**Kick-off: 800 W hot-swap power module for rack servers**

Our server customers run two mains supplies side by side, and either must carry the machine alone. They need a plug-in module that a technician can swap without tools while the server runs. Volume is 200,000 a year. Several makers offer the same format, so cost matters, but this is a mid-priced product that runs day and night for years.

**It must fit**
- The CRPS bay: body 185 x 73.5 x 40 mm. The bay's bare metal roof lies up to 0.5 mm above the body, and the case must touch it.
- The backplane socket: card edge with 2 x 25 contacts at 2.54 mm, board 1.6 mm thick, its middle 8.5 mm above the underside, its end 11.5 mm behind the body.
- A window in the bay's right wall for a catch up to 3 mm proud. It starts 8.5 mm behind the front face, is 12 long and 16 high, and is centred 20 mm above the underside.
- A 10 A mains cord with a C13 plug, its body up to 22 mm thick, at the front.

**It must do**
- Deliver 800 W at 12 V from 100 to 240 V, plus at least 1.5 A of 12 V standby at all times.
- Ride through a 10 ms mains dropout at full load.
- Take air from the server at the rear and blow it out at the front, at most 20 K warmer.
- Keep 6.4 mm of surface distance between mains and output.
- Bear a 100 N pull by hand, latched or free.
- Release with one thumb at 5 to 15 N, survive a 30 N thumb, and stay locked while the cord is plugged in.
- Weigh 1 kg at most, and stand out no more than 35 mm in front.

We stamp sheet metal and assemble electronics. We have no welding and no paint shop.

## Design

**Sharing 73.5 mm between a fan and a plug**

I start with the heat. I expect about 60 W of loss at full load on 230 V mains, an efficiency of 800/860 = 93%. Carrying 60 W away at a 15 K rise takes 60/(1.2 x 1005 x 0.015) = 3.3 litres of air a second. A 40 mm fan, 28 deep, is the largest that the body's height allows. It moves 28 CFM, or 13 l/s, with nothing in its way, so it can lose much of that to a crowded case.

The fan and the inlet must share the front. Between 0.8 mm walls I have 71.9 mm. The inlet's face is 23.5 x 31. Laid flat it would take 40 + 31 = 71 mm and leave 0.9 mm for a latch. Upright, fan and inlet take 63.5 mm, and the latch gets the strip along the right wall. So the inlet stands upright.

A handle in the middle of the front would cross the plug. I put it over the fan, 14.7 mm off centre, on two ears bent out of the fan guard. A 100 N pull then twists the module in its bay, but over 185 mm that is only 100 x 14.7/185 = 8 N against the bay's walls. If the latch holds the module at the right wall, the arm is about 53 mm and the force 28 N. The handle folds up or down, out of the way. A wave washer at each pivot holds it by friction where it is left.

Each pivot takes 50 N. The leg's middle is 0.9 mm from the ear's face, so the rivet's 1.5 mm tenon sees 45 Nmm, or 136 MPa. The ear, 6 wide with a 1.6 hole, sees 50 x 1.4/0.73 = 95 MPa in 1 mm sheet. In 0.8 mm sheet that would be about 140 MPa, close to where soft galvanised steel yields. So the front panel is 1 mm S355, zinc plated after stamping, while the base and cover are 0.8 mm galvanised coil that needs no finishing.

**Letting go with one thumb, but not with the cord in**

A pivoted lever with a coil spring would add a pin and a spring to every module. I use one strip of hardened stainless steel, 10 x 0.8, riveted inside the right wall. Two catches bent from it stand 2.5 mm through the wall. Their rear edges are ramps, so the bay pushes them in as the module enters; their front edges are square.

The strip is free for 37 mm to the catches' front edge and 64 mm to the thumb. Bringing the catches flush takes 6 x 200,000 x 0.43 x 2.5/(37² x 155) = 6 N, and a 2.5 degree set in the free strip adds 2.5 N of preload: about 9 N in all. The thumb moves about 6 mm. The edge of the panel's slot then stops the strip, at about 10.5 N. If the rivet head gives no help, the first rivet hole sees 10.5 x 66/0.79 = 880 MPa. Stainless 420 at 46 HRC yields at around 1300, so I harden it after forming. A thumb at 30 N leans on the stop, where the strip sees 30 x 18.4/1.07 = 515 MPa.

The plastic tab's inner face stands 11.4 mm from the inlet's axis. A 22 mm plug leaves it 0.4 mm to move, of the 6 it needs. That is the interlock, with no extra piece. A lead-in on the tab lets a slightly thicker plug ride past.

**From the cord to 66 amps**

Standby adds 25 W, so about 885 W comes in. At 100 V the larger current adds perhaps 30 W of loss, which makes about 9.2 A if the current follows the voltage. A plain rectifier and capacitor, with a power factor near 0.6, would draw about 15 A from a 10 A cord. So a boost stage comes first and holds 400 V on a bulk capacitor. A resonant half bridge follows, with a 16:1:1 transformer: 200/16 = 12.5 V. A small flyback transformer feeds the standby output by itself.

The dropout sets the capacitor. From 400 V down to 325 V, 470 µF gives ½ x 470 µF x (400² − 325²) = 12.8 J, or 15 ms at the 860 W or so that the stages behind it draw. With 330 µF it would be 10.4 ms, and any tolerance would eat that. The can is 25 x 60. There are 29.2 mm between the board and the roof film, so it lies down, held in silicone.

The output is 800/12.2 = 66 A. A 10 mm track through all four heavy copper layers, 0.35 mm in total, would run at 19 A/mm². Four stamped copper bars, 2 mm thick, are soldered under the board instead, and the power leads pass through them. The return bar's 9.7 mm column carries at most 5 A/mm², beside a screw hole.

The five main transistors, the bridge and the boost diode are screwed to two lengths of one extruded aluminium comb, with fins along the airflow. The mains-side comb is live, and its fins come within 2.35 mm of the earthed wall and under 2 mm of the lid's lugs. A 0.4 mm polycarbonate film therefore covers the floor and folds up both walls, and another lies under the cover. The two combs are 13.5 mm apart.

**A box that closes without welding**

The base is a channel and the cover a lid with skirts, both from progressive dies, which 200,000 a year pays for. Screws all round would be slow, so six lugs drop into L-slots and slide 5 mm forward; three screws lock the lid. Dimples press the walls against the skirts where there is no screw. The cover also bends down to form the rear grille: 56 openings, about 1,150 mm², which 3.3 l/s crosses at 2.9 m/s. The card edge passes between the grille and a sill on the base.

A strip of thin spring steel under the cover sends four fingers up through windows, 1.4 mm proud of the cover. The cover's face is at 39.7, so with the bay's roof at 40.5 they are still pressed down 0.6 mm.

Fan, inlet, lamp, semiconductors, wound parts, screws and rivets are bought.

Assembly runs like this. Standoffs are clinched into the base. The panel gets its handle, fan, lamp and inlet, and is screwed on. Latch, earth lug and floor film follow. The board arrives soldered and tested, goes in from above on six screws, and its plugs are pushed on. The lid, with its spring and film, slides home last.

**Against the brief**

- Bay: met, 185 x 73.5 x 40; only the catches, earthing fingers, card edge and front fittings stand outside it.
- Card edge: met; 1.6 thick, middle at 8.5, end 11.5 behind the body.
- Catch and window: met; 2.5 proud, from 9 to 19 mm behind the front, 14 high.
- Touching the roof: met, with 0.6 mm of press at the widest gap.
- Projection: met; the latch tab reaches 27.6 mm of the 35.
- Mass: met; 0.28 kg of sheet metal, 0.36 of bought parts and 0.15 of the rest make about 0.8 kg, against 1.
- 100 N pull: to be tested. Pivots, ears and catches hold by calculation: the catches' edges bear 100/(2 x 0.8 x 2.5) = 25 MPa, and their 2.5 mm offset bends the strip to 100 x 2.5/1.07 = 230 MPa. The panel's post between fan and inlet carries one ear and is only 4.2 mm wide; how far it bows is open. Clamped at the fan screws' height it sees 50 x 32/(8 x 0.7) = 286 MPa, hinged there 570, so before release it needs a full calculation or a stiffening rib.
- Release: 9 N by calculation; 30 N is within the strip's strength. Both to be confirmed by test.
- Locked with the cord in: met for a 22 mm plug. An 18 mm plug lets the catches draw back about 1 mm and leaves 1.5 engaged.
- 800 W and standby: designed for 66 A, and 2.1 A on standby, with about 9.2 A in the 10 A cord at 100 V; to be tested. The centre-tap bar ends 25 mm short of the rear, and the board's copper from there to the contacts must still be sized.
- Swap while the server runs: no tool is needed. Transistors at the output, which are not drawn, are to open if current flows back, so a dead module should not pull the server's rail down; to be tested.
- Dropout: 15 ms nominal, but 12 with a capacitor 20% low, and only just over 10 if the mains then fails at the bottom of the bus's ripple, 9 V under its mean; to be tested. Ageing takes it below 10, so the capacitor must grow or the half bridge run from under 325 V.
- 20 K air rise: at 100 V about 90 W need 3.7 l/s; to be tested, as are the transistors' temperatures, above all at 100 V.
- 6.4 mm: to be tested. Among the large power parts, the nearest mains and output leads, at the standby transformer, are 9.9 apart. The tracks aren't in the model yet and must be laid out to 6.4; every module is to get an insulation test.
- Years of running day and night: not shown; fan and capacitor life must be worked out at working temperature.
- Cost: not costed. No welding or paint: met.

Some weak spots stay open. The live heat sink depends on its films, whose edges need a creepage check. The tab has only 0.4 mm beside the thickest plug, so the tolerances there must be added up. There is no back-flow flap: the fan is to be fed from the server's shared rails, which the model doesn't show, so it would still run in a dead module, but if the fan itself fails, air can blow back through. A flap must be added unless the buyer, still to be asked, can do without.

design.py (build123d, millimetres) builds the pieces and their assembly, and ends with product, the parts list, where each made piece names the folder of its shop programs. Its other words: bodies: what moves as one, the first standing still; joins: how the copies of a body hold; joints: a tree, each at 0 in the pose drawn; holds_by: the pair that keeps a setting, or hand, or load; flexible: thin and springy; stops: copies that meet at the end of a range; cables: drawn only; order: each copy with the way it comes from, and how far; show: about six seconds of the product at work; set: formed after fitting; part_of: the larger machine; in_place: wound, tied or threaded where it sits; limbs: a latch, tab or flap that bends as part of its piece; yearly: how many are made in a year; spec: the ratings, loads, sizes and flows of such a product; tools: tool points with their payload. Part 1 of 2:

FILE: design.py
"""800 W hot-swap server power module: x across, y from the handle to the card edge, z up."""
from math import radians, tan

from build123d import *


# Case
L, W, H = 185, 73.5, 40  # CRPS
T, R = 0.8, 0.8  # sheet, inside bend radius
PANEL_T = 1  # the front panel carries the handle's 100 N
TOP = 39.7  # the cover's face; fan and rib stand at H
SIDE = W / 2 - T  # inside of the walls
JOG, JOG_Z, JOG_ANGLE = 0.9, 28.8, 30  # the walls step in under the cover's skirts
WALL_TOP, SKIRT_Z, SEAM_Z = 38, 30.8, 34.4
SEAM_SCREW_Y, DIMPLES_Y, DIMPLE = 146, (38, 74, 108, 127, 162), (1.5, 0.15)  # a screw and dimples press each wall on its skirt
LUGS_Y, LUG_W, RELIEF = (56, 89.5, 174.5), 4.5, 1
LUG_Z, LUG_TIP, SLIDE = 34, 34.2, 5  # the lugs slide forward into L-slots
BAY_X, BAY_Y = (-34.5, 5.4), 29.8  # cut-out for the fan in floor and cover
RIM_X = -34.2  # beside the fan the wall rises to the top and turns in
KEY_X, KEY_W, KEY_Y, KEY_Z = -28, 5.2, 176, 32.4  # key notch
VENT, VENT_PITCH, VENTS, VENT_Z = (4.7, 4.4), (5.6, 5.3), (12, 5), 24.1  # rear grille
SILL_Z, GRILLE_Z = 5.7, 10.3  # the card edge passes between them
RIB, RIB_Y = (34.5, 1.8), 32
RECESS, RECESS_AT, STEP = (21.5, 16, 2), (19.5, 22.2), 0.3
NOTCH_X, NOTCH_Y, KEEPER_W = (9.5, 18.7), 3.3, 2.4  # a keeper is bent down onto the inlet
THREAD, COLLAR, SINK, SINK_HOLE = 3, 1, 5.5, 4.4  # M3 collars, whose four threads outlast the screw, and countersinks
COVER_SCREW = (31.5, 5.8)
PANEL_SCREWS = [(-1, 9, 10), (-1, 21, 10), (1, 9, 7.5)]  # side, y, z
FLOOR_SCREW, FOOT_W = (13.5, 8), 14  # the panel's foot
STAY_X, STAY_Z = 33.3, (12, 18)  # tabs behind the rear grille
POST_D, EARTH = 5.4, (13, 26.5)  # standoffs
POSTS = [(-28.5, 36), (28.5, 36), (-26, 179.5), (26, 179.5), (-28.5, 134.5), (-2.3, 108)]  # corners, then mid-span

# Fan 40, holes 32 apart
FAN, FAN_DEPTH, FAN_PITCH, FAN_BORE, FAN_FLANGE = 40, 28, 32, 38, 4.4
FAN_X, FAN_Z, FAN_RIBS = -14.7, H / 2, (18.5, 21)
FAN_HOLE, FAN_SCREW, FAN_SCREW_L = 3.2, 4, 6.5
HUB_D, HUB_TOP, HUB_H, SPOKE_W = 21.2, 17, 0.8, 2.6  # only the guard's hub is raised
HUB_FLATS = 19  # room for a punch between the hub and the unbent ears

# Handle
EAR_X, EAR_W, EYE_D, PIVOT_Y = 16.7, 6, 5, -3.4  # the ears (EAR_X: outside) come out of the guard's windows
PIVOT_D, TENON_D = 2.1, 1.5  # the rivet's shoulder seats on the ear
WASHER = 0.5  # fitted height of the wave washers that keep the handle where it is put (0.3 flat, 1 free)
BAIL_X, BAIL_H, BAIL_REACH = EAR_X + WASHER + T / 2, 3.2, 16.5
GRIP_W, GRIP_LEG, GRIP_BAR, GRIP_H, GRIP_FROM = 39, 4, 5.2, 5, 8.8

# Inlet, IEC 60320 C14
INLET_X, INLET_Z, INLET_CUT, INLET_FACE = 17, 22, (20, 27.5), (23.5, 31, 3)
INLET_BACK, INLET_TAGS = 16, 22
INLET_PINS = {"L": (-2, 7), "N": (-2, -7), "E": (2, 0)}
INLET_TOP = INLET_Z + INLET_CUT[1] / 2
LAMP, LAMP_D = (31, 4), 4

# Latch
LATCH_Z, LATCH_H, LATCH_R, LATCH_STOP, LATCH_SLOT = 20, 10, 1.5 * T, 30.5, 15
JOG_Y, TAB_X, TONGUE, TONGUE_H = -6.2, 30, 14, 7
CATCH_Y, CATCH_L, CATCH = 9, 10, 2.5
LATCH_KINK, LATCH_FREE = 40, 2.5  # free, the strip is bent out by this angle here, which preloads the tab with 2.5 N
LATCH_ROOT, LATCH_RIVETS, LATCH_END, RIVET_D, RIVET_HEAD = 46, (48, 57), 62, 2.5, 3.7
BARB, BARB_Y, BARB_RISE = (2.6, 3), 4.5, 8
TAB, TAB_LEAD = (3.2, 19.5, 14), (1.2, 4)  # a thicker plug rides up the lead-in
TAB_Y = JOG_Y - T / 2 - LATCH_R - 0.3

# Earthing spring
SPRING_T, SPRING_X, SPRING_Y, SPRING_PLATE = 0.15, -2.4, 61.8, (31, 8)
FINGERS_X, FINGER_W, FINGER_PROUD = (-13.1, -4.7, 4.7, 13.1), 4.6, 1.4  # drawn free: the bay's roof presses them down
WINDOW, WINDOW_Y, EYELETS_X, EYELET_D = (6, 12.6), 50.2, (-7.7, 7.7), 3

# Labels: size, corner radius, place
FILM = 0.1
RATING, RATING_AT = (57, 94, 1), (-5.3, 116.5)
STRIP, STRIP_AT = (6.6, 73.5, 0.6), (26.8, 126.8)

# Boards and liners
CARD_EDGE, CARD_EDGE_Z = L + 11.5, 8.5  # CRPS: the card's end, and its middle plane over the underside
BOARD_T, BOARD_W, BOARD_Y = 1.6, 66, 31.5
BOARD_Z, DECK = CARD_EDGE_Z - BOARD_T / 2, CARD_EDGE_Z + BOARD_T / 2
CARDS, CARD_H, CARD_T = {"J4": 30, "J7": 24}, 27, 1.2  # upright cards by their headers: length
HEADER_NETS = {"J4": "PFCG RTN BOP VSENSE PGND VCC FB OVP CS LVG HB HVG",
               "J7": "RUN PWM GOOD TACH TRIM TEMP RAW GND FILT MID AUX AUX A0 LAMPA A1 LAMPB SDA SHARE SCL PWOK PSON ALERT"}
LINER_T, LINER_W, FLOOR_LINER_Y, ROOF_LINER_Y = 0.4, 68, (30.5, 182), (34, 172)
FLAP_Y, FLAP_H, LINER_RIM = (40, 141), 37.4, 10  # the floor liner is folded up both walls
MAINS_PLUG, MAINS_PITCH, FAN_PLUG, LAMP_PLUG = (27.8, 50.5), 7.92, (30.3, 146.3), (18.5, 181.2)
SLEEVE_D, SLEEVE_X, SLEEVE_Z, SLEEVE_Y, SLEEVE_BEADS_Y = 5.2, 10.6, 34.4, (46, 122), (68, 112)

# Heat sinks
SINK_X, SINK_W, SINK_WEB, SINK_THREAD, PAD_T = -21.7, 11, 3.5, 4.5, 0.3
UNDERCUT = (2, 2.5)  # the foot stands back from the devices' pads, for creepage
FIN_T, FINS, DEVICE_Z, FOOT_X = 1.4, (-10.7, -6.7, -2.7, 2.7, 7.3), 19.5, -6.8
SINK_H = DEVICE_Z + FINS[-1] + FIN_T / 2
SINKS = {"primary": (44, 125), "secondary": (138.5, 172.5)}

# Power parts by reference: x, y, lead diameter, leads from pin 1 on
DEVICE_X = SINK_X + PAD_T
GBU = [(2.5, 5.08 * i) for i in (-1.5, -0.5, 0.5, 1.5)]
TO247 = [(2.5, 5.45 * i) for i in (-1, 0, 1)]
TO220 = [(2.5, -2.54), (6, 0), (2.5, 2.54)]  # the drain is cranked forward for creepage
POWER = {
    "F1": (20.5, 41.8, 0.8, [(0, 0), (0, 7.5)]),
    "D1": (DEVICE_X, 55.5, 1.2, GBU),
    "Q1": (DEVICE_X, 76, 1.3, TO247),
    "D2": (DEVICE_X, 91.5, 0.9, TO220[::2]),
    "Q2": (DEVICE_X, 105.5, 0.9, TO220),
    "Q3": (DEVICE_X, 119.5, 0.9, TO220),
    "Q4": (DEVICE_X, 146.5, 1.3, TO247),
    "Q5": (DEVICE_X, 163.5, 1.3, TO247),
    "L1": (-2.3, 50.5, 1.1, [(4, -7.5), (-4, -7.5), (-4, 7.5), (4, 7.5)]),
    "L2": (-3, 77.2, 1.2, [(2, -7), (-6, 0)]),
    "C1": (20.5, 90, 1.5, [(-5, 31.3), (5, 31.3)]),
    "T1": (3.3, 139.5, 2, [(-14.8, -13), (-9.2, -13), (-14, 6.3), (-10, 6.3), *[(x, 13.5) for x in (-14, -10, -2, 2, 6)]]),
    "T2": (26.7, 132.4, 0.7, [(-5.3, -5.3), (-1.2, -5.3), (2.9, -5.3), (5, -5.3), (5, 5.3), (-1.2, 5.3)]),
    "J4": (4.8, 107.5, 0.5, [(3, y) for y in (*range(-13, 6, 2), 11, 13)]),
    "J7": (24.8, 164, 0.5, [(x, y) for y in range(-10, 11, 2) for x in (3, 5)]),
}
DEVICES = {name: [ref for ref, (x, y, *_) in POWER.items() if x == DEVICE_X and y0 < y < y1] for name, (y0, y1) in SINKS.items()}
FEET = {name: [(SINK_X + FOOT_X, y) for y in (y0 + 4, y1 - 4)] for name, (y0, y1) in SINKS.items()}

# Busbars under the board, 1.2 apart or more, by net: the two half windings, the centre tap and the return
BAR_T = 2
BARS = {
    "SA": [(-21.4, 142.7), (-3.8, 142.7), (-3.8, 148.8), (-21.4, 148.8)],
    "SB": [(-15.6, 150), (-3.8, 150), (-3.8, 155.7), (-9.6, 161), (-9.6, 165.7), (-21.4, 165.7), (-21.4, 159.8), (-15.6, 159.8)],
    "RAW": [(-2.4, 150), (14, 150), (14, 159.6), (-5.9, 159.6), (-2.4, 156.4)],
    "GND": [(-32.3, 138.5), (-22.6, 138.5), (-22.6, 150), (-16.8, 150), (-16.8, 155.8), (-22.6, 155.8), (-22.6, 166.9), (-10, 166.9),
            (-10, 182.5), (-22.3, 182.5), (-22.3, 175.8), (-32.3, 175.8)],
}
LEAD, LEAD_PLAY = BOARD_T + BAR_T + 0.5, 0.3

UP, DOWN = (Align.CENTER, Align.CENTER, Align.MIN), (Align.CENTER, Align.CENTER, Align.MAX)
CUT = Mode.SUBTRACT


def bent(points, t=T, r=R):
    """Section of a bent strip, from its middle line."""
    points = [Vector(p) for p in points]
    start = points[0]
    with BuildSketch() as section:
        with BuildLine():
            for a, b, c in zip(points, points[1:], points[2:]):
                u, v = (b - a).normalized(), (c - b).normalized()
                reach = (r + t / 2) * tan(radians(u.get_angle(v)) / 2)
                Line(start, b - u * reach)
                start = TangentArc(b - u * reach, b + v * reach, tangent=u) @ 1
            Line(start, points[-1])
        trace(line_width=t)
    return section.sketch


def span(x0, x1, y0, y1, r=0, mode=Mode.ADD):
    """A rectangle between limits, in the open sketch."""
    with Locations(((x0 + x1) / 2, (y0 + y1) / 2)):
        size = abs(x1 - x0), abs(y1 - y0)
        RectangleRounded(*size, r, mode=mode) if r else Rectangle(*size, mode=mode)


def facing(point, way):
    return Location(Plane(point, z_dir=way))


def on_wall(side, y, z, depth=0):
    return facing((side * (W / 2 - depth), y, z), (side, 0, 0))


def case_screws(depth=0):
    """Where the base is screwed to the front panel."""
    return [on_wall(*screw, depth) for screw in PANEL_SCREWS] + [facing((*FLOOR_SCREW, depth), (0, 0, -1))]


def collar(d, h, t):
    """An extruded hole, its collar under the sheet whose face is at z = 0."""
    Cylinder((d + t) / 2, t + h, align=DOWN)
    Cylinder(d / 2, t + h, align=DOWN, mode=CUT)


def seam_screws(depth=0):
    """Where the cover's skirts are screwed to the walls."""
    return [on_wall(s, SEAM_SCREW_Y, SEAM_Z, depth) for s in (-1, 1)]


def dimples():
    return [on_wall(s, y, SEAM_Z, JOG) for s in (-1, 1) for y in DIMPLES_Y]


def emboss(top, h, t):
    """A round boss, raised from the sheet whose face is at z = 0."""
    for depth, mode in ((0, Mode.ADD), (t, CUT)):
        with Locations((0, 0, -depth)):
            Cone(top / 2 + h, top / 2, h, align=UP, mode=mode)


def make_base():
    x = W / 2 - T / 2
    wall = [(x, T / 2), (x, JOG_Z), (x - JOG, JOG_Z + JOG / tan(radians(JOG_ANGLE))), (x - JOG, WALL_TOP)]
    with BuildPart() as base:
        with BuildSketch(Plane.XZ.offset(-L)):
            add(bent([(-x, z) for x, z in wall[::-1]] + wall))
        extrude(amount=L - PANEL_T)
        with BuildSketch():
            span(*BAY_X, -1, BAY_Y, 0.5)
            span(-STAY_X - RELIEF, STAY_X + RELIEF, L - T - R - 0.4, L + 1, 0.4)
        extrude(amount=T, mode=CUT)
        with BuildSketch(Plane.YZ):  # sill under the card edge
            add(bent([(L - 3, T / 2), (L - T / 2, T / 2), (L - T / 2, SILL_Z)]))
        extrude(amount=STAY_X, both=True)
        with BuildSketch(Plane.YZ):  # rim beside the fan
            span(-1, BAY_Y, JOG_Z - RELIEF, H, 0.4)
        extrude(amount=-W, mode=CUT)
        with BuildSketch(Plane.XZ.offset(-PANEL_T)):
            add(bent([(-x, JOG_Z - 2), (-x, TOP - T / 2), (RIM_X, TOP - T / 2)]))
        extrude(amount=PANEL_T + RELIEF - BAY_Y)
        with BuildSketch(Plane.YZ):  # L-slots
            with Locations(*[(y, LUG_Z) for y in LUGS_Y]):
                end = SLIDE + LUG_W / 2 + 0.3
                span(-LUG_W / 2 - 0.2, end, -0.2, T + 0.65, 0.4)
                span(end - LUG_W - 0.6, end, -0.2, H, 0.4)
        extrude(amount=W, both=True, mode=CUT)
        with BuildSketch(Plane.YZ):  # slots for the catches
            with Locations((CATCH_Y, LATCH_Z)):
                for s in (-1, 1):
                    span(-0.5, CATCH_L + 0.6, s * (LATCH_H / 2 - 0.1), s * (LATCH_H / 2 + LATCH_R + T + 0.4), 0.4)
        extrude(amount=W, mode=CUT)
        with BuildSketch(Plane.YZ):  # stays for the rear grille
            span(L - 2 * T - R - 0.3, L + 1, STAY_Z[0] - RELIEF, STAY_Z[1] + RELIEF, 0.3)
        extrude(amount=W, both=True, mode=CUT)
        with BuildSketch(Plane.XY.offset(STAY_Z[0])):
            for s in (-1, 1):
                add(bent([(s * x, L - 4), (s * x, L - 1.5 * T), (s * STAY_X, L - 1.5 * T)]))
        extrude(amount=STAY_Z[1] - STAY_Z[0])
        with Locations(*case_screws()):
            CounterSinkHole(SINK_HOLE / 2, SINK / 2, T, 90)
        with Locations(*[on_wall(1, y, LATCH_Z) for y in LATCH_RIVETS]):
            CounterSinkHole(RIVET_D / 2 + 0.05, RIVET_HEAD / 2, T, 90)
        with Locations(*POSTS, EARTH):
            Hole(POST_D / 2, T)
        with Locations(*seam_screws(JOG)):
            collar(THREAD, COLLAR, T)
        with Locations(*dimples()):
            emboss(*DIMPLE, T)
    return base.part


def make_cover(staked=True):
    x, z = W / 2 - T / 2, TOP - T / 2
    flat = x - R - T / 2
    with BuildPart() as cover:
        with BuildSketch(Plane.XZ.offset(-PANEL_T)):
            add(bent([(-x, SKIRT_Z), (-x, z), (x, z), (x, SKIRT_Z)]))
        extrude(amount=PANEL_T + T + R - L)
        with BuildSketch(Plane.YZ):  # rear grille
            add(bent([(L - 5, z), (L - T / 2, z), (L - T / 2, GRILLE_Z)]))
        extrude(amount=flat - 0.6, both=True)
        with BuildSketch(Plane.XY.offset(TOP)):  # tongue over the inlet
            span(INLET_X - INLET_CUT[0] / 2 + 0.2, INLET_X + INLET_CUT[0] / 2 - 0.2, 0, PANEL_T)
        extrude(amount=-T)
        with BuildSketch():
            span(-W, BAY_X[1], -1, BAY_Y, 0.5)
        extrude(amount=H, mode=CUT)
        with BuildSketch(Plane.XY.offset(TOP)):
            span(*NOTCH_X, -1, NOTCH_Y, 0.4)
            span(KEY_X - KEY_W / 2, KEY_X + KEY_W / 2, KEY_Y, L + 2, 1)
            with Locations(*[(SPRING_X + x, WINDOW_Y) for x in FINGERS_X]):
                RectangleRounded(*WINDOW, 0.4)
            with Locations(*[(s * W / 2, y) for s in (-1, 1) for y in LUGS_Y]):
                Rectangle(2 * (T + R), LUG_W)
                with GridLocations(1, LUG_W + RELIEF, 1, 2):
                    RectangleRounded(2 * (T + R + 0.4), RELIEF, 0.4)
        extrude(amount=KEY_Z - TOP, mode=CUT)
        with BuildSketch(Plane.YZ):  # the skirts are parted at the lugs
            with Locations(*[(y, TOP / 2) for y in LUGS_Y]):
                Rectangle(LUG_W + 2 * RELIEF, 2 * KEY_Z - TOP)
        extrude(amount=W, both=True, mode=CUT)
        with BuildSketch(*[Plane.XZ.offset(-y) for y in LUGS_Y]):  # lugs
            for s in (-1, 1):
                add(bent([(s * (flat - 1), z), (s * x, z), (s * x, LUG_Z + T / 2), (s * LUG_TIP, LUG_Z + T / 2)]))
        extrude(amount=LUG_W / 2, both=True)
        with BuildSketch(Plane.XZ):  # keeper
            drop = z - INLET_TOP - 0.45
            add(bent([(NOTCH_X[0] - 1, z), (NOTCH_X[0] + 1, z), (NOTCH_X[0] + 1 + drop, z - drop)]))
        extrude(amount=-KEEPER_W)
        with BuildSketch(Plane.XZ.offset(-L)):
            grid = GridLocations(*VENT_PITCH, *VENTS).local_locations
            vents = [(p.position.X, p.position.Y + VENT_Z) for p in grid]
            with Locations(*[(x, z) for x, z in vents if abs(x - KEY_X) > VENT_PITCH[0] + 0.5 or z < KEY_Z - VENT[1]]):
                RectangleRounded(*VENT, 0.5)
        extrude(amount=T, mode=CUT)
        for depth, mode in ((0, Mode.ADD), (T, CUT)):  # rib behind the fan
            with BuildSketch(Plane((FAN_X, RIB_Y, TOP - depth))):
                RectangleRounded(RIB[0] + 2 * STEP, RIB[1] + 2 * STEP, 0.5 + STEP)
            extrude(amount=STEP, taper=45, mode=mode)
        for depth, mode in ((T, Mode.ADD), (0, CUT)):  # recess for the airflow label
            with BuildSketch(Plane((*RECESS_AT, TOP - depth), (1, 0, 0), (0, 0, -1))):
                RectangleRounded(*[size + 2 * STEP for size in RECESS[:2]], RECESS[2] + STEP)
            extrude(amount=STEP, taper=45, mode=mode)
        with Locations(Pos(*COVER_SCREW, TOP), *seam_screws()):
            CounterSinkHole(SINK_HOLE / 2, SINK / 2, T, 90)
        with Locations(*[(SPRING_X + x, SPRING_Y, TOP) for x in EYELETS_X]):  # eyelets, flared under the spring
            if staked:
                with Locations((0, 0, -T - SPRING_T)):
                    Cylinder(2.35, 0.4, align=DOWN)
            collar(EYELET_D, SPRING_T + 0.4 if staked else COLLAR, T)
    return cover.part


def make_front_panel():
    t = PANEL_T
    x, edge, bar = SIDE - t / 2, SIDE - t - R, EAR_X + R
    left, right = INLET_X - INLET_CUT[0] / 2, INLET_X + INLET_CUT[0] / 2
    post, roof = SIDE - JOG - 0.15, TOP - T
    with BuildSketch() as windows:  # about the fan's axis
        Circle(FAN_BORE / 2)
        span(-bar, bar, 2 - FAN / 2, FAN, mode=Mode.INTERSECT)
        span(-11.5, 11.5, 11.5, FAN)
        add(Circle(HUB_D / 2, mode=Mode.PRIVATE) & Rectangle(HUB_FLATS, HUB_D, mode=Mode.PRIVATE), mode=CUT)
        for angle in (-45, 45):
            Rectangle(2 * FAN, SPOKE_W, rotation=angle, mode=CUT)
    with BuildPart() as panel:
        with BuildSketch(Plane.XZ) as face:
            span(-edge, left, 0, TOP)
            fillet(face.vertices().group_by(Axis.X)[0], 3)
            span(left, edge, 0, INLET_Z - INLET_CUT[1] / 2)
            span(right, edge, 0, LATCH_Z - LATCH_SLOT / 2)
            span(right, LATCH_STOP, 0, roof - t - R)
            span(right, post, LATCH_Z + LATCH_SLOT / 2, roof - t - R)
            with Locations(LAMP):
                Circle(LAMP_D / 2, mode=CUT)
            with Locations((FLOOR_SCREW[0], 0)):
                RectangleRounded(FOOT_W + 2 * RELIEF, 2 * (T + t + R + 0.3), 0.3, mode=CUT)
            with Locations((FAN_X, FAN_Z)):
                add(windows.sketch, mode=CUT)
                with GridLocations(FAN_PITCH, FAN_PITCH, 2, 2):
                    Circle(FAN_SCREW / 2 + 0.15, mode=CUT)
        extrude(amount=-t)
        for s, z0, z1, length in ((-1, 5, 28.5, 25.5), (1, 3, 12, 13.5)):  # flanges
            with BuildSketch(Plane.XY.offset(z0)):
                add(bent([(s * (edge - 0.5), t / 2), (s * x, t / 2), (s * x, length)], t))
            extrude(amount=z1 - z0)
        with BuildSketch(Plane.YZ.offset(FLOOR_SCREW[0])):  # foot
            add(bent([(t / 2, 4), (t / 2, T + t / 2), (FLOOR_SCREW[1] + 5, T + t / 2)], t))
        extrude(amount=FOOT_W / 2, both=True)
        with BuildSketch(Plane.YZ.offset(post)):  # tab for the cover screw
            add(bent([(t / 2, roof - 3), (t / 2, roof - t / 2), (COVER_SCREW[1] + 4, roof - t / 2)], t))
        extrude(amount=right + 1 - post)
        with BuildSketch(Plane((FAN_X, 0, FAN_Z))):  # ears
            for s in (-1, 1):
                add(bent([(s * (bar + 0.5), t / 2), (s * (EAR_X - t / 2), t / 2), (s * (EAR_X - t / 2), PIVOT_Y - EYE_D / 2)], t))
        extrude(amount=EAR_W / 2, both=True)
        fillet(panel.edges().filter_by(Axis.X).group_by(Axis.Y)[0], EYE_D / 2)
        with Locations(*[facing((FAN_X + s * EAR_X, PIVOT_Y, FAN_Z), (s, 0, 0)) for s in (-1, 1)]):
            Hole(TENON_D / 2 + 0.05, t)
        with Locations(facing((FAN_X, 0, FAN_Z), (0, -1, 0))):  # raised hub
            emboss(HUB_TOP, HUB_H, t)
        with Locations(*case_screws(T), (*COVER_SCREW, roof)):
            collar(THREAD, COLLAR, t)
    return panel.part


def make_bail():
    x = BAIL_X
    with BuildPart() as bail:
        with BuildSketch():
            add(bent([(-x, 0), (-x, -BAIL_REACH), (x, -BAIL_REACH), (x, 0)], r=4 * T))
        extrude(amount=BAIL_H / 2, both=True)
        with Locations(*[facing((s * x, 0, 0), (s, 0, 0)) for s in (-1, 1)]):
            Cylinder(EYE_D / 2, T)
            Cylinder(PIVOT_D / 2 + 0.05, T, mode=CUT)
    return bail.part

def make_grip(cored=True):
    with BuildPart() as grip:
        with BuildSketch() as plan:
            span(-GRIP_W / 2, GRIP_W / 2, -BAIL_REACH - GRIP_BAR / 2, -GRIP_FROM)
            fillet(plan.vertices().group_by(Axis.Y)[0], 3)
            span(GRIP_LEG - GRIP_W / 2, GRIP_W / 2 - GRIP_LEG, GRIP_BAR / 2 - BAIL_REACH, 0, 0.6, CUT)
        extrude(amount=GRIP_H / 2, both=True, taper=2)
        fillet(grip.edges().group_by(Axis.Z)[0] + grip.edges().group_by(Axis.Z)[-1], 0.6)
        if cored:
            add(make_bail(), mode=CUT)
    return grip.part


def make_latch():
    x, catch_z = SIDE - T / 2, LATCH_H / 2 + LATCH_R + T / 2
    with BuildPart() as latch:
        with BuildSketch():
            add(bent([(x, LATCH_END), (x, JOG_Y), (TAB_X, JOG_Y), (TAB_X, TAB_Y)], r=LATCH_R))
        extrude(amount=LATCH_H / 2, both=True)
        with BuildSketch(Plane.YZ.offset(TAB_X)) as tongue:
            span(TAB_Y - TONGUE, TAB_Y, -TONGUE_H / 2, TONGUE_H / 2)
            chamfer(tongue.vertices().group_by(Axis.X)[0], 1)
            with Locations((TAB_Y - BARB_Y, 0)):
                Rectangle(*BARB[::-1], mode=CUT)
        extrude(amount=T / 2, both=True)
        with BuildSketch():  # barb
            with Locations(Location((TAB_X, TAB_Y - BARB_Y - BARB[1] / 2), -BARB_RISE)):
                span(-T / 2, T / 2, -0.1, BARB[1])
        extrude(amount=BARB[0] / 2, both=True)
        with BuildSketch(Plane.XZ.offset(-CATCH_Y)):  # two catches
            add(bent([(W / 2 + CATCH, -catch_z), (x, -catch_z), (x, catch_z), (W / 2 + CATCH, catch_z)], r=LATCH_R))
        extrude(amount=-CATCH_L)
        with BuildSketch():  # their ramps
            with Locations((W / 2, CATCH_Y)):
                Polygon((CATCH, 1.5), (CATCH, CATCH_L), (0, CATCH_L), align=None)
        extrude(amount=H, both=True, mode=CUT)
        with Locations(*[on_wall(1, y, 0) for y in LATCH_RIVETS]):
            Hole(RIVET_D / 2 + 0.05, 2 * T)
    return latch.part


def make_tab_blank():
    with BuildPart() as tab:
        with BuildSketch(Plane.YZ):
            span(-TAB[1], 0, -TAB[2] / 2, TAB[2] / 2, 1.5)
        extrude(amount=TAB[0] / 2, both=True, taper=2)
        fillet(tab.edges().group_by(Axis.X)[0] + tab.edges().group_by(Axis.X)[-1], 0.8)
        with BuildSketch():  # lead-in for the plug
            with Locations((-TAB[0] / 2, -TAB[1])):
                Polygon((0, 0), (TAB_LEAD[0], 0), (0, TAB_LEAD[1]), align=None)
        extrude(amount=TAB[2], both=True, mode=CUT)
    return tab.part


def make_tab_core(out=0):
    """The room for the latch's tongue."""
    with BuildPart() as core:
        with BuildSketch(Plane.XZ):
            Rectangle(T + 0.26, TONGUE_H + 0.26)
        mouth = core.pending_faces[0]
        extrude(amount=TONGUE + 0.3, taper=0.5)
        if out:
            extrude(mouth, amount=-out)
    return core.part


def make_latch_tab():
    with BuildPart() as tab:
        add(make_tab_blank())
        add(make_tab_core(), mode=CUT)
        with BuildSketch(Plane.YZ):  # window for the barb
            with Locations((-BARB_Y, 0)):
                RectangleRounded(BARB[1] + 0.3, BARB[0] + 0.6, 0.2)
        extrude(amount=TAB[0], taper=-1, mode=CUT)
    return tab.part


def make_earthing_spring():
    z, front = -SPRING_T / 2, -SPRING_PLATE[1] / 2
    crest = WINDOW_Y - SPRING_Y
    finger = [(front + 0.5, z), (crest + 5.7, z), (crest, T + FINGER_PROUD), (crest - 5.5, 0.3)]
    with BuildPart() as spring:
        with BuildSketch():
            RectangleRounded(SPRING_PLATE[0] + 2, SPRING_PLATE[1], 1)
            with Locations(*[(x, 0) for x in EYELETS_X]):
                Circle((EYELET_D + T) / 2 + 0.1, mode=CUT)
        extrude(amount=-SPRING_T)
        with BuildSketch(*[Plane.YZ.offset(x) for x in FINGERS_X]):
            add(bent(finger, SPRING_T, 1.2))
        extrude(amount=FINGER_W / 2, both=True)
    return spring.part


def film(size):
    with BuildPart() as label:
        with BuildSketch():
            RectangleRounded(*size) if len(size) == 3 else Circle(size[0] / 2)
        extrude(amount=FILM)
    return label.part


def make_rating_label():
    return film(RATING)


def make_warning_label():
    return film(STRIP)


def make_airflow_label():
    return film([size - 0.6 for size in RECESS])


def make_hub_label():
    return film([HUB_TOP - 0.4])


def make_floor_liner():
    x, z = (LINER_W - LINER_T) / 2, LINER_T / 2
    with BuildPart() as liner:
        with BuildSketch(Plane.XZ.offset(-FLOOR_LINER_Y[1])):
            add(bent([(-x, FLAP_H), (-x, z), (x, z), (x, FLAP_H)], LINER_T))
        extrude(amount=FLOOR_LINER_Y[1] - FLOOR_LINER_Y[0])
        with BuildSketch(Plane.YZ):  # room for the latch and the cover's screws
            span(0, FLAP_Y[0], LINER_RIM, H, 1)
            span(FLAP_Y[1], L, LINER_RIM, H, 1)
        extrude(amount=W, both=True, mode=CUT)
        with BuildSketch():
            with Locations(*POSTS):
                Circle(POST_D / 2 + 0.3)
            for x, y in POSTS[2:4]:  # open to the rear edge
                span(x - POST_D / 2 - 0.5, x + POST_D / 2 + 0.5, y - POST_D / 2 - 0.5, L, 1)
        extrude(amount=LINER_T, mode=CUT)
    return liner.part


def make_roof_liner():
    with BuildPart() as liner:
        with BuildSketch():
            span(-LINER_W / 2, LINER_W / 2, *ROOF_LINER_Y, 1)
            with Locations((SPRING_X, 0)):  # window for the earthing spring
                span(-SPRING_PLATE[0] / 2 - 2, SPRING_PLATE[0] / 2 + 2, WINDOW_Y - WINDOW[1] / 2 - 1, SPRING_Y + SPRING_PLATE[1] / 2 + 1, 1, CUT)
        extrude(amount=LINER_T)
    return liner.part


def board_holes():
    """Holes for the screws and the power parts' leads, in the open sketch."""
    with Locations(*POSTS, *FEET["primary"], *FEET["secondary"]):
        Circle(1.6, mode=CUT)
    for x, y, d, leads in POWER.values():
        with Locations(*[(x + dx, y + dy) for dx, dy in leads]):
            Circle((d + LEAD_PLAY) / 2, mode=CUT)


def make_main_board():
    """The card edge is the CRPS one: 2 x 25 fingers at 2.54."""
    with BuildPart() as board:
        with BuildSketch() as outline:
            span(-BOARD_W / 2, BOARD_W / 2, BOARD_Y, CARD_EDGE)
            chamfer(outline.vertices(), 1)
            board_holes()
        extrude(amount=BOARD_T)
    return board.part


def busbar(net):
    with BuildPart() as bar:
        with BuildSketch() as outline:
            Polygon(*BARS[net], align=None)
            fillet(outline.vertices(), 1)
            board_holes()
        extrude(amount=BAR_T)
    return bar.part


def make_front_winding_bar():
    return busbar("SA")


def make_rear_winding_bar():
    return busbar("SB")


def make_centre_tap_bar():
    return busbar("RAW")


def make_return_bar():
    return busbar("GND")


def card(ref):
    d, pins = POWER[ref][2:]
    with BuildPart() as part:
        with BuildSketch():
            span(-CARDS[ref] / 2, CARDS[ref] / 2, 0, CARD_H)
            with Locations(*[(y, out) for out, y in pins]):
                Circle((d + LEAD_PLAY) / 2, mode=CUT)
        extrude(amount=CARD_T)
    return part.part


def make_control_card():
    return card("J4")


def make_management_card():
    return card("J7")


def sink_section():
    with BuildSketch() as section:
        span(-SINK_WEB, 0, UNDERCUT[1], SINK_H)
        span(-SINK_W, -UNDERCUT[0], 0, SINK_THREAD)
        span(-SINK_THREAD, 0, DEVICE_Z + FINS[2], DEVICE_Z + FINS[3])
        for z in FINS:
            span(-SINK_W, 0, DEVICE_Z + z - FIN_T / 2, DEVICE_Z + z + FIN_T / 2)
        fillet(section.vertices(), 0.5)
    return section.sketch


def sink_holes(name):
    return ([facing((0, POWER[ref][1], DEVICE_Z), (1, 0, 0)) for ref in DEVICES[name]]
            + [facing((FOOT_X, y, 0), (0, 0, -1)) for _, y in FEET[name]])


def sink(name):
    with BuildPart() as part:
        with BuildSketch(Plane.XZ.offset(-SINKS[name][1])):
            add(sink_section())
        extrude(amount=SINKS[name][1] - SINKS[name][0])
        with Locations(*sink_holes(name)):
            Hole(THREAD / 2, SINK_THREAD + 1)
    return part.part


def pad(name):
    with BuildPart() as part:
        with BuildSketch(Plane.YZ):
            span(*SINKS[name], 1, SINK_H, 1)
            with Locations(*[(POWER[ref][1], DEVICE_Z) for ref in DEVICES[name]]):
                Circle(1.6, mode=CUT)
        extrude(amount=PAD_T)
    return part.part


def make_primary_sink():
    return sink("primary")


def make_secondary_sink():
    return sink("secondary")


def make_primary_pad():
    return pad("primary")


def make_secondary_pad():
    return pad("secondary")


# Bought parts


def make_fan_frame():
    with BuildPart() as frame:
        with BuildSketch():
            RectangleRounded(FAN, FAN, 3.5)
        extrude(amount=FAN_DEPTH)
        chamfer(frame.edges().group_by(Axis.Z)[0], 0.3)
        with BuildSketch(Plane.XY.offset(FAN_FLANGE)):  # waist between the flanges
            Rectangle(FAN - 7, FAN)
            Circle(FAN / 2 + 0.3, mode=CUT)
            with GridLocations(1, FAN - 0.3, 1, 2):
                Rectangle(FAN - 7, 0.3)
        extrude(amount=FAN_DEPTH - 2 * FAN_FLANGE, mode=CUT)
        with BuildSketch(Plane.XY.offset(FAN_FLANGE)):
            Rectangle(FAN, FAN - 15)
            Circle(FAN / 2 + 0.3, mode=CUT)
        extrude(amount=FAN_DEPTH - 2 * FAN_FLANGE, mode=CUT)
        with BuildSketch(Plane.XY.offset(FAN_DEPTH / 2 + 1)):  # gaps in the corner posts
            Rectangle(FAN, FAN)
            Circle(FAN / 2 + 0.3, mode=CUT)
        extrude(amount=1.7, both=True, mode=CUT)
        with BuildSketch(*[Plane.XY.offset(y) for y in FAN_RIBS]):  # ribs on the barrel
            Rectangle(FAN - 15, FAN - 1.5)
        extrude(amount=0.7)
        with BuildSketch():
            Circle(FAN_BORE / 2)
            with GridLocations(FAN_PITCH, FAN_PITCH, 2, 2):
                Circle(FAN_HOLE / 2)
        extrude(amount=FAN_DEPTH, mode=CUT)
        with BuildSketch():  # motor and struts
            Circle(10)
            for angle in (-45, 45):
                Rectangle(FAN_BORE + 1, 1.2, rotation=angle)
            Circle(1.55, mode=CUT)
        extrude(amount=8)
        Cylinder(2, 1, align=UP)
    return frame.part


def make_fan_rotor():
    with BuildPart() as rotor:
        with BuildSketch(Plane.XY.offset(10), mode=Mode.PRIVATE) as section:
            span(9, FAN_BORE / 2 - 0.5, -0.7, 0.7)
        blade = Solid.extrude_linear_with_rotation(section.sketch.face(), (0, 0, 10), (0, 0, 15), 55)
        with PolarLocations(0, 5):
            add(blade)
        with Locations((0, 0, 8.5)):
            Cylinder(10, FAN_DEPTH - 9.5, align=UP)
        fillet(rotor.edges().group_by(Axis.Z)[-1], 1.5)
        with Locations((0, 0, 1.1)):
            Cylinder(1.5, 8, align=UP)
    return rotor.part


def make_inlet():
    """IEC 60320 C14: recess 24.25 x 16.3, pins 2 x 4, earth 3 longer."""
    w, h, face = INLET_CUT[0] - 0.2, INLET_CUT[1], INLET_FACE[2]
    with BuildPart() as inlet:
        with BuildSketch(Plane.XZ):
            RectangleRounded(*INLET_FACE[:2], 1.5)
        extrude(amount=face)
        with BuildSketch(Plane.XZ):
            RectangleRounded(w, h, 1)
        extrude(amount=-INLET_BACK)
        with BuildSketch(Plane.XZ.offset(-PANEL_T - 0.1)):  # ribs behind the panel
            Rectangle(w + 2.2, h - 4)
        extrude(amount=-1.5)
        with BuildSketch(Plane.XZ.offset(face)) as recess:
            Rectangle(16.3, 24.25)
            chamfer(recess.vertices().group_by(Axis.X)[-1], 4.5)
            fillet(recess.vertices().group_by(Axis.X)[0], 1.5)
        extrude(amount=-17, mode=CUT)
        for name, at in INLET_PINS.items():
            tip = 17 - face - (15 if name == "E" else 12)
            with BuildSketch(Plane.XZ.offset(-tip)):
                with Locations(at):
                    Rectangle(4, 2)
            extrude(amount=tip - INLET_BACK)
            with BuildSketch(Plane.XZ.offset(-INLET_BACK)):
                with Locations(at):
                    Rectangle(4, 0.8)
            extrude(amount=INLET_BACK - INLET_TAGS)
    return inlet.part


def leads(ref, up):
    d, places = POWER[ref][2:]
    with Locations(*[(*at, -LEAD) for at in places]):
        Cylinder(d / 2, LEAD + up, align=UP)


def make_device(ref, w, h, thick, over_hole, tab=0):
    """A power semiconductor, its back on x = 0."""
    top = DEVICE_Z + over_hole
    with BuildPart() as device:
        with BuildSketch(Plane.YZ):
            span(-w / 2, w / 2, top - h, top, 0.5)
            with Locations((0, DEVICE_Z)):
                Circle(1.6, mode=CUT)
        extrude(amount=thick)
        if tab:
            with Locations((tab, 0, DEVICE_Z - over_hole)):
                Box(thick, w, h, align=(Align.MIN, Align.CENTER, Align.MIN), mode=CUT)
        leads(ref, top - h + 0.5)
        if POWER[ref][3] is TO220:
            with Locations((4.3, 0, top - h)):
                Box(5, 1, 1)
        if POWER[ref][3] is TO247:  # the leads' shoulders
            with Locations(*[(*at, top - h) for at in TO247]):
                Box(1.4, 2.6, 4.3, align=DOWN)
    return device.part


def make_toroid(ref, d, bore, width, base):
    """A wound ring that stands on its base plate."""
    with BuildPart() as choke:
        with Locations(facing((0, 0, d / 2 + 0.5), (1, 0, 0))):
            Cylinder(d / 2, width)
            Cylinder(bore / 2, width, mode=CUT)
        fillet(choke.edges().filter_by(GeomType.CIRCLE), 3)
        Box(width, base, 1.5, align=UP)
        leads(ref, 1)
    return choke.part


def make_filter_choke():
    return make_toroid("L1", 22, 8, 12, 19)


def make_boost_choke():
    return make_toroid("L2", 27.5, 8, 19, 22)


def make_fuse():
    """It stands on one lead; the other is bent down beside it."""
    pitch = POWER["F1"][3][1][1]
    with BuildPart() as fuse:
        with Locations((0, 0, 0.5)):
            Cylinder(2.9, 22, align=UP)
        fillet(fuse.edges(), 0.6)
        leads("F1", 24)
        with Locations((0, pitch / 2, 24)):
            Box(1, pitch + 1, 1)
    return fuse.part


def make_bulk_capacitor():
    d, length = 25, 60
    with BuildPart() as capacitor:
        with Locations(facing((0, 0, d / 2 + 0.5), (0, 1, 0))):
            Cylinder(d / 2, length)
        fillet(capacitor.edges().filter_by(GeomType.CIRCLE), 1.5)
        leads("C1", d / 2)
        with Locations(*[(x, y - 0.5, d / 2) for x, y in POWER["C1"][3]]):
            Box(1.6, 2.6, 1.6)
    return capacitor.part


def make_sleeve():
    with BuildPart() as sleeve:
        with BuildSketch(Plane.XZ.offset(-SLEEVE_Y[1])):
            with Locations((SLEEVE_X, SLEEVE_Z)):
                Circle(SLEEVE_D / 2)
                Circle(SLEEVE_D / 2 - 0.4, mode=CUT)
        extrude(amount=SLEEVE_Y[1] - SLEEVE_Y[0])
    return sleeve.part


def make_bead(at, size, *parts):
    """Silicone that fills the room between parts."""
    with BuildPart() as bead:
        with Locations(at):
            Box(*size, align=UP)
        add(parts, mode=CUT)
    return bead.part


def make_transformer(ref, w, length, h):
    """A ferrite core round its winding, on a bobbin."""
    with BuildPart() as transformer:
        Box(w, length, 2, align=UP)
        with Locations((0, 0, 2)):
            Box(w, 0.65 * length, h - 2, align=UP)
        with Locations((0, 0, h / 2 + 1)):
            Box(0.8 * w, length, 0.62 * h, mode=CUT)
            Cylinder(0.38 * w, 0.62 * h)
        leads(ref, 1)
    return transformer.part


def make_header(ref):
    """Each pin enters the card as high as it stands out from it."""
    d, pins = POWER[ref][2:]
    with BuildPart() as header:
        with BuildSketch(Plane.YZ):
            span(pins[0][1] - 1, pins[-1][1] + 1, pins[0][0] - 1, pins[-1][0] + 1)
        extrude(amount=2)
        for out, y in pins:
            with Locations(facing((out + d / 2 + 0.1, y, out), (1, 0, 0))):
                Cylinder(d / 2 + 0.05, out + CARD_T + 0.8, align=DOWN)
            with Locations((out, y, out)):
                Cylinder(d / 2, out + LEAD, align=DOWN)
    return header.part


def make_lamp():
    """Its bezel bears on the panel's face, and a barb catches behind the panel."""
    with BuildPart() as lamp:
        Cylinder(1.5, 3, align=UP)
        fillet(lamp.edges().group_by(Axis.Z)[-1], 1.4)
        Cylinder(LAMP_D / 2 + 0.6, 0.8, align=UP)
        Cylinder(LAMP_D / 2 - 0.05, 5, align=DOWN)
        with Locations((0, 0, -PANEL_T - 0.05)):
            Cone(LAMP_D / 2 - 0.2, LAMP_D / 2 + 0.3, 2, align=DOWN)
        with GridLocations(2.5, 1, 2, 1):
            Box(0.5, 0.5, 8, align=DOWN)
    return lamp.part


def make_ring_lug():
    with BuildPart() as lug:
        with BuildSketch():
            Circle(3)
            span(0, 9, -1.5, 1.5)
            Circle(1.6, mode=CUT)
        extrude(amount=0.6)
        with Locations(facing((7, 0, 1.5), (1, 0, 0))):
            Cylinder(1.6, 5)
    return lug.part


def make_standoff():
    with BuildPart() as standoff:
        Cylinder(POST_D / 2, BOARD_Z, align=UP)
        Hole(THREAD / 2)
    return standoff.part


def make_toothed_washer():
    with BuildPart() as washer:
        with BuildSketch():
            Circle(3)
            Circle(1.6, mode=CUT)
            with PolarLocations(3, 8):
                Rectangle(1.4, 0.8, mode=CUT)
        extrude(amount=0.4)
    return washer.part


def cross(top, size, depth):
    with BuildSketch(Plane.XY.offset(top)) as recess:
        Rectangle(size, size / 4)
        Rectangle(size / 4, size)
    extrude(recess.sketch, amount=-depth, taper=8, mode=CUT)


def make_pan_screw(d, length, head, high, point):
    with BuildPart() as screw:
        Cylinder(head / 2, high, align=UP)
        fillet(screw.edges().group_by(Axis.Z)[-1], 0.55 * high)
        Cylinder(d / 2, length, align=DOWN)
        chamfer(screw.edges().group_by(Axis.Z)[0], point)
        cross(high, head / 2, high / 2)
    return screw.part


def make_flat_screw():
    sunk = (SINK - SINK_HOLE) / 2
    with BuildPart() as screw:
        Cone(SINK_HOLE / 2, SINK / 2, sunk, align=DOWN)
        Cylinder(THREAD / 2, 3, align=DOWN)
        cross(0, 2.6, 1.2)
    return screw.part


def make_wave_washer():
    with BuildPart() as washer:
        Cylinder(2.5, WASHER, align=UP)
        Hole(1.1)
    return washer.part


def make_pivot_rivet():
    """As set."""
    with BuildPart() as rivet:
        Cylinder(1.7, 0.5, align=UP)
        Cylinder(PIVOT_D / 2, T + WASHER, align=DOWN)
        Cylinder(TENON_D / 2, T + WASHER + PANEL_T, align=DOWN)
        with Locations((0, 0, -T - WASHER - PANEL_T)):
            Cylinder(1.2, 0.4, align=DOWN)
    return rivet.part


def make_latch_rivet():
    """As set."""
    with BuildPart() as rivet:
        Cone(RIVET_D / 2, RIVET_HEAD / 2, (RIVET_HEAD - RIVET_D) / 2, align=DOWN)
        Cylinder(RIVET_D / 2, 2 * T, align=DOWN)
        with Locations((0, 0, -2 * T)):
            Cylinder(RIVET_HEAD / 2, 0.5, align=DOWN)
    return rivet.part


def on_deck(ref):
    return Pos(*POWER[ref][:2], DECK)


def on_header(ref):
    return on_deck(ref) * Location(Plane.YZ.offset(-CARD_T))


def on_device(ref):
    return facing((DEVICE_X + GRIPPED[ref], POWER[ref][1], DECK + DEVICE_Z), (1, 0, 0))


PIVOT = (FAN_X, PIVOT_Y, FAN_Z)
GRIPPED = {"D1": 3.5, "Q1": 5, "D2": 2.6, "Q2": 2.6, "Q3": 2.6, "Q4": 5, "Q5": 5}  # thickness under each device's screw
LUG_TOP = BOARD_Z + 1

if __name__ == "__main__":
    fan_place = Location(Plane((FAN_X, PANEL_T, FAN_Z), (1, 0, 0), (0, 1, 0)))
    flat_screw, fan_screw = make_flat_screw(), make_pan_screw(FAN_SCREW, FAN_SCREW_L, 6.6, 2.9, 0.9)
    m3 = {length: make_pan_screw(THREAD, length, 5.6, 2.4, 0.35) for length in (4, 5, 6, 8, 10)}
    pivot_rivet, latch_rivet = make_pivot_rivet(), make_latch_rivet()
    filter_choke, boost_choke, bulk = make_filter_choke(), make_boost_choke(), make_bulk_capacitor()
    sleeve_bead = make_bead((SLEEVE_X + 2, 0, SLEEVE_Z - 5), (6, 8, 5), Pos(POWER["C1"][0], 0, DECK) * bulk,
                            facing((SLEEVE_X, 0, SLEEVE_Z), (0, 1, 0)) * Cylinder(SLEEVE_D / 2, 10))
    to247, to220 = make_device("Q1", 15.9, 21, 5, 6.15), make_device("Q2", 10.2, 15.9, 4.7, 3.3, 2.6)
    assembly = Compound(children=[
        Location() * make_base(),  # Base-1
        Location() * make_cover(),  # Cover-1
        Location() * make_front_panel(),  # Front panel-1
        Pos(PIVOT) * make_bail(),  # Handle bail-1
        Pos(PIVOT) * make_grip(),  # Handle grip-1
        Pos(0, 0, LATCH_Z) * make_latch(),  # Latch spring-1
        Pos(TAB_X, TAB_Y, LATCH_Z) * make_latch_tab(),  # Latch tab-1
        Pos(SPRING_X, SPRING_Y, TOP - T) * make_earthing_spring(),  # Earthing spring-1
        Pos(*RATING_AT, TOP) * make_rating_label(),  # Rating label-1
        Pos(*STRIP_AT, TOP) * make_warning_label(),  # Warning label-1
        Pos(*RECESS_AT, TOP - STEP) * make_airflow_label(),  # Airflow label-1
        facing((FAN_X, -HUB_H, FAN_Z), (0, -1, 0)) * make_hub_label(),  # Hub label-1
        Pos(0, 0, T) * make_floor_liner(),  # Floor liner-1
        Pos(0, 0, TOP - T - LINER_T) * make_roof_liner(),  # Roof liner-1
        Pos(0, 0, BOARD_Z) * make_main_board(),  # Main board-1
        on_header("J4") * make_control_card(),  # Control card-1
        on_header("J7") * make_management_card(),  # Management card-1
        Pos(0, 0, BOARD_Z - BAR_T) * make_front_winding_bar(),  # Front winding busbar-1
        Pos(0, 0, BOARD_Z - BAR_T) * make_rear_winding_bar(),  # Rear winding busbar-1
        Pos(0, 0, BOARD_Z - BAR_T) * make_centre_tap_bar(),  # Centre-tap busbar-1
        Pos(0, 0, BOARD_Z - BAR_T) * make_return_bar(),  # Return busbar-1
        Pos(SINK_X, 0, DECK) * make_primary_sink(),  # Primary heat sink-1

        Pos(SINK_X, 0, DECK) * make_secondary_sink(),  # Secondary heat sink-1
        Pos(SINK_X, 0, DECK) * make_primary_pad(),  # Primary thermal pad-1
        Pos(SINK_X, 0, DECK) * make_secondary_pad(),  # Secondary thermal pad-1
        fan_place * make_fan_frame(),  # Fan frame-1
        fan_place * make_fan_rotor(),  # Fan rotor-1
        Pos(INLET_X, 0, INLET_Z) * make_inlet(),  # Mains inlet-1
        facing((LAMP[0], 0, LAMP[1]), (0, -1, 0)) * make_lamp(),  # Status LED-1
        on_deck("F1") * make_fuse(),  # Mains fuse-1
        on_deck("D1") * make_device("D1", 22, 18.5, 3.5, 4),  # Bridge rectifier-1
        on_deck("Q1") * to247,  # Boost MOSFET-1
        on_deck("D2") * make_device("D2", 10.2, 15.9, 4.7, 3.3, 2.6),  # Boost diode-1
        *[on_deck(ref) * to220 for ref in ("Q2", "Q3")],  # Half-bridge MOSFET
        *[on_deck(ref) * to247 for ref in ("Q4", "Q5")],  # Rectifier MOSFET
        on_deck("L1") * filter_choke,  # Filter choke-1
        on_deck("L2") * boost_choke,  # Boost choke-1
        on_deck("C1") * bulk,  # Bulk capacitor-1
        on_deck("C1") * make_bead((0, -20, 0), (16, 12, 3), bulk),  # Silicone bead-1
        Location() * make_bead((-2.5, 62.5, DECK), (8, 9, 14), on_deck("L1") * filter_choke, on_deck("L2") * boost_choke),  # Choke bead-1
        Location() * make_sleeve(),  # Lead sleeve-1
        *[Pos(0, y) * sleeve_bead for y in SLEEVE_BEADS_Y],  # Sleeve bead
        on_deck("T1") * make_transformer("T1", 32, 31, 25),  # Main transformer-1
        on_deck("T2") * make_transformer("T2", 12.6, 16, 27),  # Standby transformer-1
        on_deck("J4") * make_header("J4"),  # Card header-1
        on_deck("J7") * make_header("J7"),  # Management header-1
        *[Pos(at) * make_standoff() for at in POSTS + [EARTH]],  # Standoff
        Pos(*EARTH, BOARD_Z) * make_toothed_washer(),  # Toothed washer-1
        Pos(*EARTH, BOARD_Z + 0.4) * make_ring_lug(),  # Earth lug-1
        Pos(*EARTH, LUG_TOP) * m3[4],  # Earth screw-1
        *[Pos(x, y, DECK) * m3[5] for x, y in POSTS],  # Board screw
        *[facing((*at, BOARD_Z), (0, 0, -1)) * m3[6] for at in FEET["primary"]],  # Sink screw
        *[facing((*at, BOARD_Z - BAR_T), (0, 0, -1)) * m3[8] for at in FEET["secondary"]],  # Long sink screw
        *[on_device(ref) * m3[8] for ref in ("D1", "D2", "Q2", "Q3")],  # Device screw
        *[on_device(ref) * m3[10] for ref in ("Q1", "Q4", "Q5")],  # Long device screw
        *[facing((FAN_X + i * FAN_PITCH / 2, 0, FAN_Z + k * FAN_PITCH / 2), (0, -1, 0)) * fan_screw for i in (-1, 1) for k in (-1, 1)],  # Fan screw
        *[place * flat_screw for place in [*case_screws(), Pos(*COVER_SCREW, TOP), *seam_screws()]],  # Case screw
        *[facing((FAN_X + s * EAR_X, PIVOT_Y, FAN_Z), (s, 0, 0)) * make_wave_washer() for s in (-1, 1)],  # Wave washer
        *[facing((FAN_X + s * (BAIL_X + T / 2), PIVOT_Y, FAN_Z), (s, 0, 0)) * pivot_rivet for s in (-1, 1)],  # Pivot rivet
        *[on_wall(1, y, LATCH_Z) * latch_rivet for y in LATCH_RIVETS],  # Latch rivet
    ])


def copies(name, *numbers):
    return [f"{name}-{n}" for n in numbers]


def put(names, way, travel=45):
    return {"put": [names] if isinstance(names, str) else names, "from": way, "travel": travel}


def made(folder, material, finish):
    return {"folder": folder, "material": material, "finish": finish}


def bought(name, finish, material, grams):
    return {"bought": name, "finish": finish, "material": material, "grams": grams}


def tapped(at, way, length):
    return {"male": False, "d": THREAD, "pitch": 0.5, "from": list(at), "to": list(Vector(at) + Vector(way) * length)}


def wire(d, colour, *points):
    """An insulated lead through points of place and direction."""
    return {"d": d, "finish": f"{colour} plastic", "through": [["case", list(at), way] for at, way in points]}


def sleeved(n):
    """The way of the n-th of six leads through the sleeve and over the main transformer."""
    at = Vector(SLEEVE_X, 0, SLEEVE_Z) + Vector(1.4, 0, 0).rotate(Axis.Y, 60 * n)
    return *[((at.X, y, at.Z), REAR) for y in SLEEVE_Y], ((SLEEVE_X + 7 - 1.5 * n, 135, DUCT_Z), REAR)


STEEL, FAN_NAME = "galvanised steel DX51D", "fan 40 x 28 12 V 15 W 28 CFM 900 Pa"
ABOVE, BELOW, FRONT, REAR, LEFT, RIGHT = [0, 0, 1], [0, 0, -1], [0, -1, 0], [0, 1, 0], [-1, 0, 0], [1, 0, 0]
PRIMARY = ["Bridge rectifier-1", "Boost MOSFET-1", "Boost diode-1", *copies("Half-bridge MOSFET", 1, 2)]
SECONDARY = copies("Rectifier MOSFET", 1, 2)
HEAVY_PARTS = ["Mains fuse-1", "Filter choke-1", "Boost choke-1", "Bulk capacitor-1", "Main transformer-1", "Standby transformer-1"]
BUSBARS = ["Front winding busbar-1", "Rear winding busbar-1", "Centre-tap busbar-1", "Return busbar-1"]
HEADERS = ["Card header-1", "Management header-1"]
STANDOFFS, SLEEVE_BEADS = copies("Standoff", *range(1, 8)), copies("Sleeve bead", 1, 2)
LABELS = ["Rating label-1", "Warning label-1", "Airflow label-1"]
TAG = {name: (INLET_X + x, INLET_TAGS, INLET_Z + z) for name, (x, z) in INLET_PINS.items()}
HANDLE_SWING, LATCH_SWING = 81.8, 5.78
PIN = {name: (MAINS_PLUG[0], MAINS_PLUG[1] + s * MAINS_PITCH / 2) for name, s in (("L", -1), ("N", 1))}
DUCT_Z = 36.5

product = {
    "name": "800 W hot-swap server power module",
    "yearly": 200000,
    "pieces": {
        "Base": made("base", STEEL, "zinc steel"),
        "Cover": made("cover", STEEL, "zinc steel") | {"set": True},
        "Front panel": made("front_panel", "structural steel S355", "zinc steel"),
        "Handle bail": made("bail", "stainless spring steel 301", "stainless steel"),
        "Handle grip": made("grip", "PA6-GF30 V0", "black plastic"),
        "Latch spring": made("latch", "stainless steel 420", "stainless steel"),
        "Latch tab": made("latch_tab", "PC-ABS V0", "#5b93d6 plastic"),
        "Earthing spring": made("earthing_spring", "stainless spring steel 301", "stainless steel") | {"flexible": True},
        "Rating label": made("rating_label", "PET", "white plastic"),
        "Warning label": made("warning_label", "PET", "#dedc2a plastic"),
        "Airflow label": made("airflow_label", "PET", "#dedc2a plastic"),
        "Hub label": made("hub_label", "PET", "#3f6aa6 plastic"),
        "Floor liner": made("floor_liner", "PC V0", "black plastic"),
        "Roof liner": made("roof_liner", "PC V0", "black plastic"),
        "Main board": made("main_board", "FR4", "green"),
        "Control card": made("control_card", "FR4", "green"),
        "Management card": made("management_card", "FR4", "green"),
        "Front winding busbar": made("front_winding_bar", "copper", "tin"),
        "Rear winding busbar": made("rear_winding_bar", "copper", "tin"),
        "Centre-tap busbar": made("centre_tap_bar", "copper", "tin"),
        "Return busbar": made("return_bar", "copper", "tin"),
        "Primary heat sink": made("primary_sink", "aluminium 6063-T6", "aluminium"),
        "Secondary heat sink": made("secondary_sink", "aluminium 6063-T6", "aluminium"),
        "Primary thermal pad": made("primary_pad", "silicone", "grey rubber"),
        "Secondary thermal pad": made("secondary_pad", "silicone", "grey rubber"),
        "Fan frame": bought(FAN_NAME, "#26262c plastic", "PBT-GF30 V0", 35),
        "Fan rotor": bought(FAN_NAME, "#26262c plastic", "PBT-GF30 V0", 14),
        "Mains inlet": bought("IEC 60320 C14 inlet 250 V 10 A, slide-in", "black plastic", "PA6 V0", 9),
        "Status LED": bought("LED 3 mm, green and amber on two leads, in a snap-in bezel", "clear", "PC V0", 0.2),
        "Mains fuse": bought("ceramic fuse 5 x 20 with leads, sleeved, T 12.5 A H 250 V, breaks 1500 A", "black plastic", "ceramic", 1.5),
        "Bridge rectifier": bought("bridge rectifier GBU 800 V 15 A, 7 W", "black plastic", "epoxy", 4),
        "Boost MOSFET": bought("MOSFET TO-247 600 V 60 milliohm, 5 W", "black plastic", "epoxy", 6),
        "Boost diode": bought("SiC diode TO-220F 650 V 6 A, 3 W", "black plastic", "epoxy", 2),
        "Half-bridge MOSFET": bought("MOSFET TO-220F 600 V 180 milliohm, 2.5 W", "black plastic", "epoxy", 2),
        "Rectifier MOSFET": bought("MOSFET TO-247 40 V 1 milliohm, 4 W", "black plastic", "epoxy", 6),
        "Filter choke": bought("common-mode choke 2 x 4 mH 10 A, 2 W", "copper", "copper", 22),
        "Boost choke": bought("toroidal choke 617 uH 10 A, taped, 5 W", "copper", "copper", 60),
        "Bulk capacitor": bought("electrolytic capacitor 470 uF 450 V, 25 x 60", "#1c2433 plastic", "aluminium", 48),
        **{name: bought("neutral-cure silicone adhesive V0", "white rubber", "silicone", grams)
           for name, grams in (("Silicone bead", 0.3), ("Choke bead", 0.7), ("Sleeve bead", 0.1))},
        "Lead sleeve": bought("silicone-coated glass sleeving 4.4 bore, 4 kV", "black rubber", "silicone", 0.7),
        "Main transformer": bought("resonant transformer PQ32 16:1:1, 9 uH series and 75 uH magnetising, 9 W", "dark grey plastic", "ferrite", 95),
        "Standby transformer": bought("flyback transformer EEL16 9:1, 12 V 2.1 A and 15 V bias, 1 W", "#d8c030 plastic", "ferrite", 14),
        "Card header": bought("right-angle pin header 2 mm, 12 pins", "black plastic", "brass", 1),
        "Management header": bought("right-angle pin header 2 mm, 2 x 11 pins", "black plastic", "brass", 1.5),
